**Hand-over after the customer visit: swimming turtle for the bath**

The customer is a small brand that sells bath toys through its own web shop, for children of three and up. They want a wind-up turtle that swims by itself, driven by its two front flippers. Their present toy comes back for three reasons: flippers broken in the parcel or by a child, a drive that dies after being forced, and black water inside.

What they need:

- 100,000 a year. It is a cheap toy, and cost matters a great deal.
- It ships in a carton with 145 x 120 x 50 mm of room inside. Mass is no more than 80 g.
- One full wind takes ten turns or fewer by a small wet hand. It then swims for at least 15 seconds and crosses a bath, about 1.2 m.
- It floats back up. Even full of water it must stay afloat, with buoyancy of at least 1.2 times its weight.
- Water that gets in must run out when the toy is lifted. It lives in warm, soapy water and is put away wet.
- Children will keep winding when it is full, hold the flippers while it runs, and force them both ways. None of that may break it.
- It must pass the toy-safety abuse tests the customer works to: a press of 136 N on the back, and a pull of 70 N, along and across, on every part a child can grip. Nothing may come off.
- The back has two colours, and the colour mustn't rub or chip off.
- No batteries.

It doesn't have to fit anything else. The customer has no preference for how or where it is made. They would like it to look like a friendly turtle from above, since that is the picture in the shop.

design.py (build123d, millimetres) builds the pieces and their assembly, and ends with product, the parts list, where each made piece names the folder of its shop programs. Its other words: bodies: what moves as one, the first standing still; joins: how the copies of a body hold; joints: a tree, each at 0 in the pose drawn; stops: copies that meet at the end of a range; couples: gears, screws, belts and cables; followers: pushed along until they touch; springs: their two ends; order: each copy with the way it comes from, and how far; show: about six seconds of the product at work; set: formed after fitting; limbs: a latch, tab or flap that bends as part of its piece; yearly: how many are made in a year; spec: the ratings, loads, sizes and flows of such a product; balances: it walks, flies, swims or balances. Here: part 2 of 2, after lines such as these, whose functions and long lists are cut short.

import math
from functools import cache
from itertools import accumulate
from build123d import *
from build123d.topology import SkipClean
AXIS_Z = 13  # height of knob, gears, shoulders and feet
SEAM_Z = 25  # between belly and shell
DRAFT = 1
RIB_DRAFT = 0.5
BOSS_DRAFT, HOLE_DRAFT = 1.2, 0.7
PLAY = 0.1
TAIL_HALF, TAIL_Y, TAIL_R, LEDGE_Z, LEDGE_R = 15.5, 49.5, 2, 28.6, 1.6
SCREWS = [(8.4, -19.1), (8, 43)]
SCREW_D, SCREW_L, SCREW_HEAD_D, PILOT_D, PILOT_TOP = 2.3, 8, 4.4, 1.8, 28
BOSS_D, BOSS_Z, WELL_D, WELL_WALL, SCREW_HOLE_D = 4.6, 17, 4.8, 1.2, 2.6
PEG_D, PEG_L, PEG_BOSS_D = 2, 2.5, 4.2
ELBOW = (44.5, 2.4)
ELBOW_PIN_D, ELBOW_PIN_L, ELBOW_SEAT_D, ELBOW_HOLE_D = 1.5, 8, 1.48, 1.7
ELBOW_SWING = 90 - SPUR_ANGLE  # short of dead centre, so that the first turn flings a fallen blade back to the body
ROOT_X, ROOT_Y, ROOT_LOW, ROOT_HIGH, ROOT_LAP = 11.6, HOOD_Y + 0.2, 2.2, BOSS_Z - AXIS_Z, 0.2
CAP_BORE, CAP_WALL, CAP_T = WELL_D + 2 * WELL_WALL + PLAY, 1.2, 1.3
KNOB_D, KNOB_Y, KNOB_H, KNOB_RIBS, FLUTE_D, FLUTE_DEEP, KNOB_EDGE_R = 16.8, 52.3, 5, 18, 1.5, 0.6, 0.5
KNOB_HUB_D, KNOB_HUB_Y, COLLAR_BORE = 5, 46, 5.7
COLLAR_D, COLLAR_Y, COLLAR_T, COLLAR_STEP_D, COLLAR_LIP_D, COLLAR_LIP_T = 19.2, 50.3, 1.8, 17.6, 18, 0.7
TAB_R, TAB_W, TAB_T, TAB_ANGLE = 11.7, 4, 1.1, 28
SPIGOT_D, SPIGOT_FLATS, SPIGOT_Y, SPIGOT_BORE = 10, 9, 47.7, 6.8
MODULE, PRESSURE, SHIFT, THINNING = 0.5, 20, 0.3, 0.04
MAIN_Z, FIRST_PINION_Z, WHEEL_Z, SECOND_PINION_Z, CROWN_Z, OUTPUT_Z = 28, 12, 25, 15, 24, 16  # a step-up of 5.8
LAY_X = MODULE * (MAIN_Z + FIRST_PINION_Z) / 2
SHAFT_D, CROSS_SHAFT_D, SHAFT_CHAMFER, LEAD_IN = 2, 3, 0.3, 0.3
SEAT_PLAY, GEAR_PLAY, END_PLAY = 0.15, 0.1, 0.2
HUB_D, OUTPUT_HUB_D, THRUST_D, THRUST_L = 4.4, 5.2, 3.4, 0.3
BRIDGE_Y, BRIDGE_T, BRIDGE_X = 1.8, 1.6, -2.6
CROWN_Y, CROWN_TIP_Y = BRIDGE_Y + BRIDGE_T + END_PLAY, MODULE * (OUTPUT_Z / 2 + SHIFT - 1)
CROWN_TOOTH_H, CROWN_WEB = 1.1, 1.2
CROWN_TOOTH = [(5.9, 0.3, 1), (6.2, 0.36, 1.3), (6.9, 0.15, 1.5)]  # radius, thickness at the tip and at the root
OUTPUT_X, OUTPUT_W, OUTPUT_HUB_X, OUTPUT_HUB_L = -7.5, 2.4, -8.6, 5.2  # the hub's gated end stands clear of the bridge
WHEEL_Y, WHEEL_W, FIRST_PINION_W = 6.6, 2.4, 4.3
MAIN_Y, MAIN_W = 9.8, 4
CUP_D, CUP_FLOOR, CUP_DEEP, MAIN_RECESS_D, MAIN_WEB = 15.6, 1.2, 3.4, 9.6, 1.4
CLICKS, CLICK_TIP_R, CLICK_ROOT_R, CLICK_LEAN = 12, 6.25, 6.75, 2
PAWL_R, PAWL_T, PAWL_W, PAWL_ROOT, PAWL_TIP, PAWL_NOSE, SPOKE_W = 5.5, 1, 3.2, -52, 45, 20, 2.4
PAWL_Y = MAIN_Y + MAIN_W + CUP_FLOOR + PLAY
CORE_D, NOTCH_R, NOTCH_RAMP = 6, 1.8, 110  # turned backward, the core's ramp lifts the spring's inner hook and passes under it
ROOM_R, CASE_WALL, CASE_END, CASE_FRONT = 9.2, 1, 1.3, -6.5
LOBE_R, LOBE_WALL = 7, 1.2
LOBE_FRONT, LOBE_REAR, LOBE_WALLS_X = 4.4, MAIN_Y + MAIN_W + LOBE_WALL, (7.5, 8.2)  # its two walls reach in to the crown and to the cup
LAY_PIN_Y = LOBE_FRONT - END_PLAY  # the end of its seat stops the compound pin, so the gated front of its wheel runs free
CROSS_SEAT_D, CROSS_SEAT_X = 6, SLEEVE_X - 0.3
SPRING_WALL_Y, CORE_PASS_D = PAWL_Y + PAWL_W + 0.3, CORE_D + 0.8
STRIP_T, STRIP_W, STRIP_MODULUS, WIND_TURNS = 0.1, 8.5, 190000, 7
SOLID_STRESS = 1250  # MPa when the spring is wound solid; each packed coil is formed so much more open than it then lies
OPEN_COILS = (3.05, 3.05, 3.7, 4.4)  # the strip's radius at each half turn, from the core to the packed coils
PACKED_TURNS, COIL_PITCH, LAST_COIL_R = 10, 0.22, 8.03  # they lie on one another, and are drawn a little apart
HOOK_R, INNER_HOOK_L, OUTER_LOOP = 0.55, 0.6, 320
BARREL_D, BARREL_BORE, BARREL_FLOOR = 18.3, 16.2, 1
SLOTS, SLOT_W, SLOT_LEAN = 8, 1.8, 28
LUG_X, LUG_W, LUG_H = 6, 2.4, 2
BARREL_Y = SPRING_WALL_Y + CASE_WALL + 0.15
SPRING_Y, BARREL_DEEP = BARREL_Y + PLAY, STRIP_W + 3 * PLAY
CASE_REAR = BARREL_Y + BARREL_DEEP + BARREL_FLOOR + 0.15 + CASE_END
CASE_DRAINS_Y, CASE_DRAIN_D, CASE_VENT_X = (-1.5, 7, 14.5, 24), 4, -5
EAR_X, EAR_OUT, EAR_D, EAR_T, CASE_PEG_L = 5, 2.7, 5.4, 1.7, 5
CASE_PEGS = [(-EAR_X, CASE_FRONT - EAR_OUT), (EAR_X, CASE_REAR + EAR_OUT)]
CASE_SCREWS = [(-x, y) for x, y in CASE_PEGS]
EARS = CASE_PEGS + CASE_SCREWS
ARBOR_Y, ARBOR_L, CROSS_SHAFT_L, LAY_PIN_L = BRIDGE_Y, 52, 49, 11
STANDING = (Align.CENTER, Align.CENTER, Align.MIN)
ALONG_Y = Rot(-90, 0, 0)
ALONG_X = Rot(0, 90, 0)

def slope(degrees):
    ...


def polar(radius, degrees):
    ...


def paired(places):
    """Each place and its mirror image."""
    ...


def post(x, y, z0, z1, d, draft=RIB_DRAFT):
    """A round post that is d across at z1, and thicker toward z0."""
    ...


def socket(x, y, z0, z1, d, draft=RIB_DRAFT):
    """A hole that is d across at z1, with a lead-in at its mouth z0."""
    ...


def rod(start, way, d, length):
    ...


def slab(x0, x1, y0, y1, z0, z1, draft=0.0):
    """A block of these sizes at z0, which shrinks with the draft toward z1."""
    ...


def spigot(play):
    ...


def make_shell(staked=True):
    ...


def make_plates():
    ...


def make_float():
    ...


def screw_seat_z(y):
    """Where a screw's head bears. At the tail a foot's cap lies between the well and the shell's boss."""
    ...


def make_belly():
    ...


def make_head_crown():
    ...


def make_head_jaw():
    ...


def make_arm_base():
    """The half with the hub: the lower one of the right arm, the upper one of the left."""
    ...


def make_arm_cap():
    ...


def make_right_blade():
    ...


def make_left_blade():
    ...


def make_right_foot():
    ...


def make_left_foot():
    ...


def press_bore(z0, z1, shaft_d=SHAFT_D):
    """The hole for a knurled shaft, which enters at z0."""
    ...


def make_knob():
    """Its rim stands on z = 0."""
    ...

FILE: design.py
def make_collar():
    """The back of its flange lies on z = 0."""
    step = COLLAR_Y - (TAIL_Y - 0.05)
    with BuildPart() as collar:
        Cylinder(COLLAR_D / 2, COLLAR_T - COLLAR_LIP_T, align=STANDING)
        with BuildSketch(Plane.XY.offset(COLLAR_T - COLLAR_LIP_T)):
            Circle(COLLAR_LIP_D / 2)
        extrude(amount=COLLAR_LIP_T, taper=15)
        with BuildSketch(Plane.XY.offset(COLLAR_T - COLLAR_LIP_T + 0.4 - TAB_T)):
            with Locations(Location((0, 0), 180 + TAB_ANGLE)):
                RectangleRounded(TAB_R, TAB_W, 1, align=(Align.MIN, Align.CENTER))
        extrude(amount=TAB_T)
        with BuildSketch():
            Circle(COLLAR_STEP_D / 2)
        extrude(amount=-step)
        with BuildSketch(Plane.XY.offset(-step)):
            add(spigot(0))
        extrude(amount=SPIGOT_Y - COLLAR_Y + step)
        add(rod((0, 0, 0), (0, 0, -1), SPIGOT_BORE, 5), mode=Mode.SUBTRACT)
        Hole(COLLAR_BORE / 2)
    return collar.part


# ======== Spring motor

def teeth(count, shift, turn=0.0):
    """Involute teeth with round roots; the first one points to the angle turn."""
    pressure, pitch_r = math.radians(PRESSURE), MODULE * count / 2
    base_r, tip_r, root_r = pitch_r * math.cos(pressure), pitch_r + MODULE * (1 + shift), pitch_r - MODULE * (1.25 - shift)
    low_r = max(base_r, root_r + 0.2 * MODULE) if shift < 0 else root_r + 0.3 * MODULE

    def flank(r, side, k):
        angle = math.acos(min(base_r / r, 1))
        half = (MODULE * (math.pi / 2 + 2 * shift * math.tan(pressure)) - THINNING) / (2 * pitch_r) + math.tan(pressure) - pressure - math.tan(angle) + angle
        return polar(r, turn + 360 * k / count + side * math.degrees(half))

    with BuildSketch() as sketch:
        with BuildLine():
            for k in range(count):
                for side in (-1, 1):
                    ThreePointArc(*(flank(r, side, k) for r in (low_r, (low_r + tip_r) / 2, tip_r)))
                Line(flank(tip_r, -1, k), flank(tip_r, 1, k))
                ThreePointArc(flank(low_r, 1, k), polar(root_r, turn + 360 * (k + 0.5) / count), flank(low_r, -1, k + 1))
        make_face()
    return sketch.sketch


def make_main_gear():
    """The front of its teeth lies on z = 0; behind them is the ratchet's cup."""
    floor = MAIN_W + CUP_FLOOR
    with BuildPart() as gear:
        extrude(teeth(MAIN_Z, -SHIFT), MAIN_W, dir=(0, 0, 1))
        add(post(0, 0, MAIN_W, floor + CUP_DEEP, CUP_D, DRAFT))
        with BuildSketch(Plane.XY.offset(floor)):
            with BuildLine():
                for k in range(CLICKS):
                    face, step = PAWL_TIP + 360 * k / CLICKS, 360 / CLICKS
                    tip = polar(CLICK_TIP_R, face + CLICK_LEAN)
                    Line(polar(CLICK_ROOT_R, face), tip)
                    ThreePointArc(tip, polar((CLICK_TIP_R + CLICK_ROOT_R) / 2, face + (step + CLICK_LEAN) / 2), polar(CLICK_ROOT_R, face + step))
            make_face()
        extrude(amount=CUP_DEEP, mode=Mode.SUBTRACT)
        add(post(0, 0, floor, MAIN_WEB, MAIN_RECESS_D, DRAFT), mode=Mode.SUBTRACT)
        add(post(0, 0, MAIN_WEB, floor, HUB_D, DRAFT))
        add(socket(0, 0, floor, 0, SHAFT_D + GEAR_PLAY, 0), mode=Mode.SUBTRACT)
    return gear.part


def ratchet_relief():
    """The arbor is gripped inside the spring's core only."""
    return post(0, 0, 0, SPRING_Y - PAWL_Y, SHAFT_D + GEAR_PLAY, HOLE_DRAFT)


def make_ratchet():
    """Two pawls on z = 0, and the core on which the spring winds."""
    inner, outer, length = PAWL_R - PAWL_T / 2, PAWL_R + PAWL_T / 2, SPRING_Y + STRIP_W - PAWL_Y
    with BuildPart() as ratchet:
        with BuildSketch() as arms:
            with BuildLine():
                ThreePointArc(polar(inner, PAWL_ROOT), (inner, 0), polar(inner, PAWL_TIP))
                Polyline(polar(inner, PAWL_TIP), polar(outer, PAWL_TIP + CLICK_LEAN), polar(CLICK_TIP_R - 0.01, PAWL_TIP + CLICK_LEAN),
                         polar(CLICK_ROOT_R - 0.01, PAWL_TIP), polar(outer, PAWL_TIP - PAWL_NOSE))
                ThreePointArc(polar(outer, PAWL_TIP - PAWL_NOSE), (outer, 0), polar(outer, PAWL_ROOT))
                Line(polar(outer, PAWL_ROOT), polar(inner, PAWL_ROOT))
            make_face()
            add(arms.sketch.rotate(Axis.Z, 180))
            add(Rectangle(2 * outer + 1, SPOKE_W, rotation=PAWL_ROOT, mode=Mode.PRIVATE) & Circle(outer, mode=Mode.PRIVATE))
        extrude(amount=PAWL_W)
        end_d = CORE_D - 2 * STRIP_W * slope(HOLE_DRAFT)
        add([post(0, 0, 0, length - LEAD_IN, end_d, HOLE_DRAFT), post(0, 0, length - LEAD_IN, length, end_d - 2 * LEAD_IN, 45)])
        with BuildSketch(Plane.XY.offset(SPRING_Y - PAWL_Y)):  # the notch of the inner hook: a rounded catch, and a ramp behind it
            bend_x, bend_r = OPEN_COILS[0] - HOOK_R, HOOK_R - STRIP_T / 2 - 0.02
            foot, top = (NOTCH_R, -2 * bend_r), polar(CORE_D / 2 + PLAY, -NOTCH_RAMP)
            with BuildLine():
                ThreePointArc(foot, polar(CORE_D / 2 - 0.5, -0.6 * NOTCH_RAMP), top)
                Polyline(top, (top[0], -CORE_D), (CORE_D, -CORE_D), (CORE_D, 0), (bend_x, 0), (bend_x, -bend_r), (NOTCH_R, -bend_r), foot)
            make_face()
            with Locations((bend_x, 0)):
                Circle(bend_r, mode=Mode.SUBTRACT)
        extrude(amount=STRIP_W, dir=(0, 0, 1), taper=-HOLE_DRAFT, mode=Mode.SUBTRACT)
        add([press_bore(length, 0), ratchet_relief()], mode=Mode.SUBTRACT)
    return ratchet.part


def make_compound_gear():
    """The front of its wheel lies on z = 0."""
    back = WHEEL_W + FIRST_PINION_W
    with BuildPart() as gear:
        extrude(teeth(WHEEL_Z, -SHIFT, 180), WHEEL_W, dir=(0, 0, 1))
        extrude(Pos(0, 0, WHEEL_W) * teeth(FIRST_PINION_Z, SHIFT, 180 / FIRST_PINION_Z), FIRST_PINION_W, dir=(0, 0, 1))
        add(rod((0, 0, back), (0, 0, 1), THRUST_D, THRUST_L))
        add(press_bore(0, back + THRUST_L), mode=Mode.SUBTRACT)
    return gear.part


def make_crown_gear():
    """The front of its hub lies on z = 0."""
    tip = CROWN_TIP_Y - CROWN_Y
    root, back = tip + CROWN_TOOTH_H, MAIN_Y - THRUST_L - CROWN_Y
    tooth = Solid.make_loft([Wire.make_polygon([(r, -t / 2, tip), (r, t / 2, tip), (r, b / 2, root), (r, -b / 2, root)]) for r, t, b in CROWN_TOOTH], True)
    with BuildPart() as gear:
        add(rod((0, 0, root), (0, 0, 1), 2 * CROWN_TOOTH[-1][0] + 0.3, CROWN_WEB))
        with PolarLocations(0, CROWN_Z):
            add(tooth)
        Cylinder(HUB_D / 2, root, align=STANDING)
        extrude(Pos(0, 0, root + CROWN_WEB) * teeth(SECOND_PINION_Z, SHIFT, 180 / SECOND_PINION_Z), back - root - CROWN_WEB, dir=(0, 0, 1))
        add(rod((0, 0, back), (0, 0, 1), THRUST_D, THRUST_L))
        add(socket(0, 0, back + THRUST_L, 0, SHAFT_D + GEAR_PLAY, 0), mode=Mode.SUBTRACT)
    return gear.part


def make_output_pinion():
    """The outer end of its hub lies on z = 0."""
    start = OUTPUT_X - OUTPUT_HUB_X
    with BuildPart() as pinion:
        Cylinder(OUTPUT_HUB_D / 2, OUTPUT_HUB_L, align=STANDING)
        extrude(Pos(0, 0, start) * teeth(OUTPUT_Z, SHIFT, 90 + 180 / OUTPUT_Z), OUTPUT_W, dir=(0, 0, 1))
        add(press_bore(0, OUTPUT_HUB_L, CROSS_SHAFT_D), mode=Mode.SUBTRACT)
    return pinion.part


def spring_coils():
    """The half turns of the run-down spring: the length of each, its radius, and its radius when wound solid on the core."""
    marks = [*OPEN_COILS, *(LAST_COIL_R - COIL_PITCH / 2 * k for k in range(2 * PACKED_TURNS, -1, -1))]
    radii = [(a + b) / 2 for a, b in zip(marks, marks[1:])]
    ends = accumulate(math.pi * r for r in radii)
    return [(math.pi * r, r, math.sqrt(OPEN_COILS[0] ** 2 + STRIP_T * (end / math.pi - r / 2))) for r, end in zip(radii, ends)]


def spring_moves():
    """The strip from its inner hook to its outer loop: (length, None) is a straight, (angle, radius) a bend, + anticlockwise."""
    return [(INNER_HOOK_L, None), (90, HOOK_R), *((180, r) for _, r, _ in spring_coils()), *[(-OUTER_LOOP / 2, HOOK_R)] * 2]


SPRING_START = (OPEN_COILS[0] - HOOK_R - INNER_HOOK_L, -HOOK_R)


def strip_edge(aside):
    """One side of the strip; aside is to the left of its middle."""
    place, way, edges = Vector(SPRING_START) + Vector(0, aside), Vector(1, 0), []
    for amount, radius in spring_moves():
        if radius:
            edge = JernArc(place, way, radius - math.copysign(1, amount) * aside, amount, mode=Mode.PRIVATE).edge()
        else:
            edge = Edge.make_line(place, place + way * amount)
        place, way = edge @ 1, edge % 1
        edges.append(edge)
    return edges


def make_mainspring():
    left, right = strip_edge(STRIP_T / 2), strip_edge(-STRIP_T / 2)
    ends = [Edge.make_line(left[k] @ at, right[k] @ at) for k, at in ((0, 0), (-1, 1))]
    with BuildPart() as spring:
        extrude(Face(Wire([*left, *right, *ends])), STRIP_W, dir=(0, 0, 1))
    return spring.part


def make_barrel():
    """Its rim lies on z = 0. The spring is wound into it from that side, and stays in it."""
    high = BARREL_DEEP + BARREL_FLOOR
    with BuildPart() as barrel:
        add(post(0, 0, 0, high, BARREL_D - 2 * high * slope(RIB_DRAFT)))
        add(socket(0, 0, 0, BARREL_DEEP, BARREL_BORE), mode=Mode.SUBTRACT)
        add(barrel_slots(), mode=Mode.SUBTRACT)
        add([slab(x - LUG_W / 2, x + LUG_W / 2, -LUG_H / 2, LUG_H / 2, high, high + CASE_END, DRAFT) for x in (LUG_X, -LUG_X)])
        Hole(SHAFT_D / 2 + 0.25)
    return barrel.part


def barrel_slots():
    loop = Location((LAST_COIL_R + HOOK_R, 0), -SLOT_LEAN) * Pos(0, SLOT_W / 2 - HOOK_R - STRIP_T / 2 - 0.02)
    slot = loop * slab(-1.5, 1.5, -SLOT_W / 2, SLOT_W / 2, BARREL_DEEP, 0, -RIB_DRAFT)
    return [Rot(0, 0, 360 * k / SLOTS) * slot for k in range(SLOTS)]


def case_tube(wall):
    """The round part of the case, along the arbor; with no wall, its room."""
    return rod((0, CASE_FRONT, 0), (0, 1, 0), 2 * (ROOM_R + wall), CASE_REAR - CASE_FRONT)


def case_lobe(wall, end):
    """The lobe round the compound gear, less end at its front and its rear; with no wall, its room."""
    big, small = ROOM_R + wall - 0.05, LOBE_R + wall
    angle = math.degrees(math.acos((big - small) / LAY_X))
    a, b = Vector(polar(big, angle)), Vector(polar(small, angle)) + Vector(LAY_X, 0)
    with BuildPart() as part:
        with BuildSketch(Plane.XZ):
            with BuildLine():
                Polyline(b, a, (a.X, -a.Y), (b.X, -b.Y))
                ThreePointArc(b, (LAY_X + small, 0), (b.X, -b.Y))
            make_face()
        extrude(amount=CASE_REAR, dir=(0, 1, 0))
        add(slab(-15, 25, LOBE_FRONT + end, LOBE_REAR - end, 0, 12, RIB_DRAFT * 1.5), mode=Mode.INTERSECT)
    return part.part


def case_seats():
    """The half-round seats that pass through the outer wall."""
    wall_y = CASE_REAR - CASE_END - 0.5
    return [rod((-60, 0, 0), (1, 0, 0), CROSS_SHAFT_D + SEAT_PLAY, 120), rod((0, wall_y, 0), (0, 1, 0), SHAFT_D + SEAT_PLAY, 40),
            rod((LAY_X, LOBE_FRONT - 2 * END_PLAY, 0), (0, 1, 0), SHAFT_D + SEAT_PLAY, LAY_PIN_L + 4 * END_PLAY)]


def lug_notches():
    half, y = LUG_W / 2 + PLAY / 2, CASE_REAR - CASE_END
    return [slab(x - half, x + half, y - 0.5, CASE_REAR + PLAY, 0, LUG_H / 2 + PLAY / 2, DRAFT) for x in (LUG_X, -LUG_X)]


@cache
def case_half():
    """Half of the case, dome up."""
    high, wide = ROOM_R + CASE_WALL + 1, (-15, 25)

    def rib(x0, x1, y0, y1):
        return slab(x0, x1, y0, y1, 0, high, -RIB_DRAFT)

    with BuildPart() as room:
        add(case_tube(0))
        add(slab(*wide, CASE_FRONT + CASE_END, CASE_REAR - CASE_END, 0, high, RIB_DRAFT * 1.5), mode=Mode.INTERSECT)
        for x, y in zip(LOBE_WALLS_X, (LOBE_FRONT, LOBE_REAR - LOBE_WALL)):
            add(rib(x, wide[1], y, y + LOBE_WALL), mode=Mode.SUBTRACT)
        add(case_lobe(0, LOBE_WALL))
        add(rib(*wide, SPRING_WALL_Y, SPRING_WALL_Y + CASE_WALL), mode=Mode.SUBTRACT)
        add([rib(BRIDGE_X, wide[1], BRIDGE_Y, BRIDGE_Y + BRIDGE_T), rib(BRIDGE_X, BRIDGE_X + CASE_WALL, CASE_FRONT, BRIDGE_Y + 0.5)], mode=Mode.SUBTRACT)
    with BuildPart() as half:
        add([case_tube(CASE_WALL), rod((-CROSS_SEAT_X, 0, 0), (1, 0, 0), CROSS_SEAT_D, 2 * CROSS_SEAT_X)])
        add(slab(*wide, CASE_FRONT, CASE_REAR, 0, high, RIB_DRAFT * 1.5), mode=Mode.INTERSECT)
        add(case_lobe(CASE_WALL, 0))
        with BuildSketch():
            for x, y in EARS:
                with Locations((x, y - math.copysign(1, y))):
                    SlotCenterToCenter(2, EAR_D, rotation=90)
        extrude(amount=EAR_T)
        add(room.part, mode=Mode.SUBTRACT)
        add([*case_seats(), *lug_notches(), *(rod((x, y, 0), (0, 0, 1), SCREW_HOLE_D, EAR_T) for x, y in CASE_SCREWS)], mode=Mode.SUBTRACT)
        add([rod((0, y - 0.2, 0), (0, 1, 0), d, BRIDGE_T + 0.5) for y, d in ((BRIDGE_Y, SHAFT_D + SEAT_PLAY), (SPRING_WALL_Y, CORE_PASS_D))], mode=Mode.SUBTRACT)
    return half.part


def case_holes(x, side):
    """The vents in the top (side 1), or the drains in the bottom."""
    return [post(x, y, side * (ROOM_R - 4), side * (ROOM_R + 3), CASE_DRAIN_D, DRAFT) for y in CASE_DRAINS_Y]


def make_case_top():
    with BuildPart() as top:
        add(case_half())
        add([post(x, y, 0, -CASE_PEG_L, PEG_D - 0.08) for x, y in CASE_PEGS])
        add(case_holes(CASE_VENT_X, 1), mode=Mode.SUBTRACT)
    return top.part


def make_case_bottom():
    with BuildPart() as bottom:
        add(case_half().mirror(Plane.XY))
        add([socket(x, y, 0, -EAR_T, PEG_D - 0.04, 0) for x, y in CASE_PEGS], mode=Mode.SUBTRACT)
        add(case_holes(0, -1), mode=Mode.SUBTRACT)
    return bottom.part


def pin(d, length):
    with BuildPart() as part:
        Cylinder(d / 2, length, align=STANDING)
        chamfer(part.edges().filter_by(GeomType.CIRCLE), SHAFT_CHAMFER)
    return part.part


def make_arbor():
    return pin(SHAFT_D, ARBOR_L)


def make_cross_shaft():
    return pin(CROSS_SHAFT_D, CROSS_SHAFT_L)


def make_compound_pin():
    return pin(SHAFT_D, LAY_PIN_L)


def make_elbow_pin():
    return pin(ELBOW_PIN_D, ELBOW_PIN_L)


def make_screw():
    with BuildPart() as screw:
        Cylinder(SCREW_HEAD_D / 2, 1.8, align=STANDING)
        fillet(screw.edges().sort_by(Axis.Z)[-1], 1)
        add(rod((0, 0, 0), (0, 0, -1), SCREW_D, SCREW_L))
        chamfer(screw.edges().sort_by(Axis.Z)[0], 0.8)
        with BuildSketch(Plane.XY.offset(1.8)):
            Rectangle(2.4, 0.6)
            Rectangle(0.6, 2.4)
        extrude(amount=-1.2, mode=Mode.SUBTRACT)
    return screw.part


if __name__ == "__main__":
    seam, axis = Pos(0, 0, SEAM_Z), Pos(0, 0, AXIS_Z)
    sides = [Location(), Rot(0, 180, 0)]  # the left arm is the right one turned over
    arm_base, arm_cap, elbow_pin, screw = make_arm_base(), make_arm_cap(), make_elbow_pin(), make_screw()

    screw_seats = [*(Pos(x, y, screw_seat_z(y)) * Rot(180, 0, 0) for x, y in paired(SCREWS)), *(Pos(x, y, AXIS_Z + EAR_T) for x, y in CASE_SCREWS)]

    def along_arbor(y, x=0):
        return Pos(x, y, AXIS_Z) * ALONG_Y

    assembly = Compound(children=[
        make_belly(),  # Belly-1
        make_shell(),  # Shell-1
        make_plates(),  # Plates-1
        make_float(),  # Float-1
        seam * make_head_crown(),  # Head crown-1
        seam * Rot(0, 180, 0) * make_head_jaw(),  # Head jaw-1
        axis * make_right_foot(),  # Right foot-1
        axis * make_left_foot(),  # Left foot-1
        *[axis * side * arm_base for side in sides],  # Arm base
        *[axis * side * arm_cap for side in sides],  # Arm cap
        *[axis * side * Pos(*ELBOW, -ELBOW_PIN_L / 2) * elbow_pin for side in sides],  # Elbow pin
        axis * make_right_blade(),  # Right blade-1
        axis * make_left_blade(),  # Left blade-1
        along_arbor(KNOB_Y) * make_knob(),  # Knob-1
        along_arbor(COLLAR_Y) * make_collar(),  # Collar-1
        axis * make_case_bottom(),  # Case bottom-1
        axis * make_case_top(),  # Case top-1
        along_arbor(ARBOR_Y) * make_arbor(),  # Arbor-1
        along_arbor(PAWL_Y) * make_ratchet(),  # Ratchet-1
        along_arbor(SPRING_Y) * make_mainspring(),  # Mainspring-1
        along_arbor(BARREL_Y) * make_barrel(),  # Barrel-1
        along_arbor(MAIN_Y) * make_main_gear(),  # Main gear-1
        along_arbor(WHEEL_Y, LAY_X) * make_compound_gear(),  # Compound gear-1
        along_arbor(LAY_PIN_Y, LAY_X) * make_compound_pin(),  # Compound pin-1
        along_arbor(CROWN_Y) * make_crown_gear(),  # Crown gear-1
        Pos(OUTPUT_HUB_X, 0, AXIS_Z) * ALONG_X * make_output_pinion(),  # Output pinion-1
        Pos(-CROSS_SHAFT_L / 2, 0, AXIS_Z) * ALONG_X * make_cross_shaft(),  # Cross shaft-1
        *[seat * screw for seat in screw_seats],  # Screw
    ])

GREEN, BROWN, WHITE = "#b9c425 plastic", "#6c4a35 plastic", "#f0efe8 plastic"
STAINLESS = "stainless steel 304"


def made(material, finish, *names):
    return {name: {"folder": name.lower().replace(" ", "_"), "material": material, "finish": finish} for name in names}


def hinge(name, on, moves, at, axis, **more):
    return {"name": name, "type": "hinge", "on": on, "moves": moves, "at": list(at), "axis": list(axis), **more}


def arm_steps(n, blade, side):
    up = [0, 0, side]
    return {"group": f"arm {n}", "steps": [
        {"put": [f"Arm base-{n}"]},
        {"put": [f"Elbow pin-{n}"], "from": up, "travel": 10},
        {"put": [blade], "from": up, "travel": 12},
        {"put": [f"Arm cap-{n}"], "from": up, "travel": 12}]}


UP, DOWN, AFT, FORE, RIGHT, LEFT = [0, 0, 1], [0, 0, -1], [0, 1, 0], [0, -1, 0], [1, 0, 0], [-1, 0, 0]
STROKE = [(100, ELBOW_SWING, 0.3), (200, 0, 0.3), (360, 0, 0.5)]
# The toy has no cables, boards or cells. Wound, its spring gives about 17 N mm and 41 strokes: some 20 s at 0.08 m/s.
SOLID_BEND = 2 * SOLID_STRESS / (STRIP_MODULUS * STRIP_T)  # 1/mm
SPRING_LENGTH = sum(length for length, _, _ in spring_coils())
SOLID_TURNS = sum(length * (1 / wound - 1 / r) for length, r, wound in spring_coils()) / math.tau
SPRING_TORQUE = STRIP_MODULUS * STRIP_W * STRIP_T ** 3 / 12 * (SOLID_BEND - math.tau * (SOLID_TURNS - WIND_TURNS) / SPRING_LENGTH)
BODY_SCREWS, MOTOR_SCREWS = [f"Screw-{n}" for n in range(1, 5)], ["Screw-5", "Screw-6"]

product = {
    "name": "Wind-up",
    "yearly": 100000,
    "pieces": {
        **made("ABS", GREEN, "Belly", "Head crown", "Head jaw", "Right foot", "Left foot", "Arm base", "Arm cap", "Knob", "Collar"),
        **made("PP", GREEN, "Right blade", "Left blade"),  # a blade that is bent across gives, and doesn't snap
        "Shell": {"folder": "shell", "material": "ABS", "finish": GREEN, "set": True},
        **made("ABS", BROWN, "Plates"),
        **made("foam", "white foam", "Float"),
        **made("ABS", WHITE, "Case bottom", "Case top"),
        **made("acetal (POM)", WHITE, "Ratchet", "Barrel", "Main gear", "Compound gear", "Crown gear", "Output pinion"),
        **made(STAINLESS, "stainless steel", "Arbor", "Compound pin", "Elbow pin"),
        **made("stainless steel 420", "stainless steel", "Cross shaft"),
        "Mainspring": {"folder": "mainspring", "material": "stainless spring steel 301", "finish": "stainless steel"},
        "Screw": {"bought": f"TAPPING {SCREW_D}x{SCREW_L}", "material": STAINLESS, "finish": "stainless steel"},
    },
    "bodies": {
        "body": ["Belly-1"],
        "main gear": ["Main gear-1"],
        "winder": ["Arbor-1", "Ratchet-1", "Knob-1"],
        "compound gear": ["Compound gear-1", "Compound pin-1"],
        "crown gear": ["Crown gear-1"],
        "arms": ["Cross shaft-1", "Output pinion-1", *(f"{piece}-{n}" for piece in ("Arm base", "Arm cap", "Elbow pin") for n in (1, 2))],
        "right blade": ["Right blade-1"],
        "left blade": ["Left blade-1"],
    },
    "joins": [
        ["Shell-1", "Plates-1", "stake"],
        ["Head crown-1", "Head jaw-1", "weld"],  # ultrasonic, as are the arms; the ridges that melt into the seams aren't drawn
        *([f"Arm cap-{n}", f"Arm base-{n}", "weld"] for n in (1, 2)),
        *([f"Elbow pin-{n}", f"Arm base-{n}", "press"] for n in (1, 2)),
        *(["Cross shaft-1", hub, "press"] for hub in ("Arm base-1", "Arm base-2", "Output pinion-1")),
        *(["Arbor-1", hub, "press"] for hub in ("Ratchet-1", "Knob-1")),
        ["Compound pin-1", "Compound gear-1", "press"],
        ["Case top-1", "Case bottom-1", "press"],  # the pegs keep the motor shut until its two screws clamp it
    ],
    # The mainspring drives the main gear, and the gears the shoulders; here the gears follow the shoulders
    "joints": [
        hinge("shoulders", "body", "arms", (0, 0, AXIS_Z), (1, 0, 0), lifted=True, after={"wind": 360 * WIND_TURNS}),
        hinge("crown", "body", "crown gear", (0, CROWN_Y, AXIS_Z), AFT),
        hinge("compound", "body", "compound gear", (LAY_X, WHEEL_Y, AXIS_Z), AFT),
        hinge("main", "body", "main gear", (0, MAIN_Y, AXIS_Z), AFT),
        # The ratchet clicks on without end, one way only; the range is what the spring takes before its outer loop slips
        hinge("wind", "main gear", "winder", (0, PAWL_Y, AXIS_Z), FORE, range=[0, 360 * WIND_TURNS], holds_by=["Ratchet-1", "Main gear-1"]),
        hinge("right elbow", "arms", "right blade", (*ELBOW, AXIS_Z), DOWN, range=[0, ELBOW_SWING], holds_by="load"),
        hinge("left elbow", "arms", "left blade", (-ELBOW[0], ELBOW[1], AXIS_Z), UP, range=[0, ELBOW_SWING], holds_by="load"),
    ],
    "stops": [{"joint": f"{side} elbow", "at": at, "between": [f"{side.title()} blade-1", f"Arm base-{n}"]}
              for n, side in ((1, "right"), (2, "left")) for at in (0, ELBOW_SWING)],
    "couples": [
        {"follows": "crown", "drive": "shoulders", "ratio": OUTPUT_Z / CROWN_Z, "between": ["Crown gear-1", "Output pinion-1"]},
        {"follows": "compound", "drive": "crown", "ratio": -SECOND_PINION_Z / WHEEL_Z, "between": ["Compound gear-1", "Crown gear-1"]},
        {"follows": "main", "drive": "compound", "ratio": -FIRST_PINION_Z / MAIN_Z, "between": ["Main gear-1", "Compound gear-1"]},
    ],
    "limbs": [{"name": f"pawl {n}", "of": "Ratchet-1", "box": sorted([[side * 3.3, side * -3.5, -side * 4], [side * 8, side * 6, side * 4]]),
               "at": [side * 4.25, PAWL_Y + PAWL_W / 2, AXIS_Z + side * 3.5], "axis": AFT, "range": [0, 6.5]} for n, side in ((1, 1), (2, -1))],
    "followers": [{"joint": f"pawl {n}", "between": [f"pawl {n}", "Main gear-1"], "toward": -1} for n in (1, 2)],
    "springs": [{"copy": "Mainspring-1", "from": ["body", [LAST_COIL_R + HOOK_R, SPRING_Y + STRIP_W / 2, AXIS_Z + HOOK_R]],
                 "to": ["winder", [SPRING_START[0], SPRING_Y + STRIP_W / 2, AXIS_Z + HOOK_R]]}],
    "order": [
        {"group": "spring", "steps": [{"put": ["Barrel-1"]}, {"put": ["Mainspring-1"], "from": FORE, "travel": 12}]},  # pushed out of the coiler's sleeve
        {"group": "winder", "steps": [
            {"put": ["Arbor-1"]},
            {"put": ["Ratchet-1"], "from": FORE, "travel": 30},
            {"put": ["Main gear-1"], "from": FORE, "travel": 20},
            {"put": ["Crown gear-1"], "from": FORE, "travel": 12},
            {"put": ["@spring"], "from": AFT, "travel": 38},
            {"put": ["Collar-1"], "from": AFT, "travel": 12},
            {"put": ["Knob-1"], "from": AFT, "travel": 12}]},
        {"group": "compound", "steps": [{"put": ["Compound gear-1"]}, {"put": ["Compound pin-1"], "from": FORE, "travel": 15}]},
        # The pinion passes the end's knurl, which cuts the grooves that the like knurl of its seat then enters
        {"group": "output", "steps": [{"put": ["Cross shaft-1"]}, {"put": ["Output pinion-1"], "from": LEFT, "travel": 25}]},
        {"group": "motor", "steps": [  # each shaft is greased and laid in the lower half, and its gear rolls into mesh as it comes down
            {"put": ["Case bottom-1"]},
            {"put": ["@winder"], "from": UP, "travel": 20},
            {"put": ["@compound"], "from": UP, "travel": 20},
            {"put": ["@output"], "from": UP, "travel": 20},
            {"put": ["Case top-1"], "from": UP, "travel": 20}]},
        arm_steps(1, "Right blade-1", 1),
        arm_steps(2, "Left blade-1", -1),
        {"group": "head", "steps": [{"put": ["Head jaw-1"]}, {"put": ["Head crown-1"], "from": UP, "travel": 10}]},
        {"group": "back", "steps": [
            {"put": ["Shell-1"]},
            {"put": ["Plates-1"], "from": DOWN, "travel": 35},
            {"put": ["Float-1"], "from": DOWN, "travel": 30}]},
        {"put": ["Belly-1"]},
        # each foot comes in under the brim; its cap drops over the well, and holds it there
        {"put": ["Right foot-1", "Left foot-1"], "path": [[0, 0, ROOT_LOW + ROOT_HIGH - CAP_T + END_PLAY], [0, 20, 0]]},
        {"put": ["@motor"], "from": UP, "travel": 30},
        {"put": MOTOR_SCREWS, "from": UP, "travel": 20},
        {"put": ["@arm 1"], "from": RIGHT, "travel": 20},
        {"put": ["@arm 2"], "from": LEFT, "travel": 20},
        {"put": ["@head"], "from": UP, "travel": 15},
        {"put": ["@back"], "from": UP, "travel": 30},
        {"put": BODY_SCREWS, "from": DOWN, "travel": 28},
    ],
    # It swims: sunk, it displaces 1.4 times its mass. It lies 4 degrees nose up at rest and 10 when fully wound, and rights itself with up to 4 N mm
    "balances": True,
    "show": [
        {"move": {"wind": 180 * WIND_TURNS}, "seconds": 1.6},
        *({"move": {"shoulders": 360 * stroke + angle, "right elbow": elbow, "left elbow": elbow}, "seconds": seconds, "steady": True}
          for stroke in range(4) for angle, elbow, seconds in STROKE),
    ],
    "spec": {
        "size": [107, 130, 45],
        "grams": 53,
        # the first stroke of the fully wound spring: 3 N mm, less a quarter to a third lost in the gears. It falls as the spring runs down
        "work": [{"drive": "main", "by": "spring", "out": "shoulders", "travel": 360, "newtons": 2, "rated": round(SPRING_TORQUE)}],
        "loads": [  # the press test of a toy, and its pull test, along and across each part that a child can grip
            {"on": "Shell-1", "newtons": 136, "way": DOWN},  # its ribs lie on the web of the plates, whose posts stand on the motor
            {"on": "Plates-1", "newtons": 136, "way": DOWN},
            *({"on": "Head crown-1", "newtons": 70, "way": way} for way in (FORE, DOWN)),
            {"on": "Knob-1", "newtons": 70, "way": AFT},
            {"on": "Left foot-1", "newtons": 70, "way": AFT},
            *({"on": "Right foot-1", "newtons": 70, "way": way, "at": [16, 68, AXIS_Z]} for way in (UP, DOWN, RIGHT, LEFT)),
            *({"on": "Arm base-1", "newtons": 70, "way": way, "at": [*ELBOW, AXIS_Z]} for way in (RIGHT, UP, DOWN)),
            # shoulder and elbow give way until a pulled blade lies in line with the pull
            {"on": "Left blade-1", "newtons": 70, "way": AFT, "at": [-ELBOW[0], 36, AXIS_Z - 2]},
        ],
    },
}
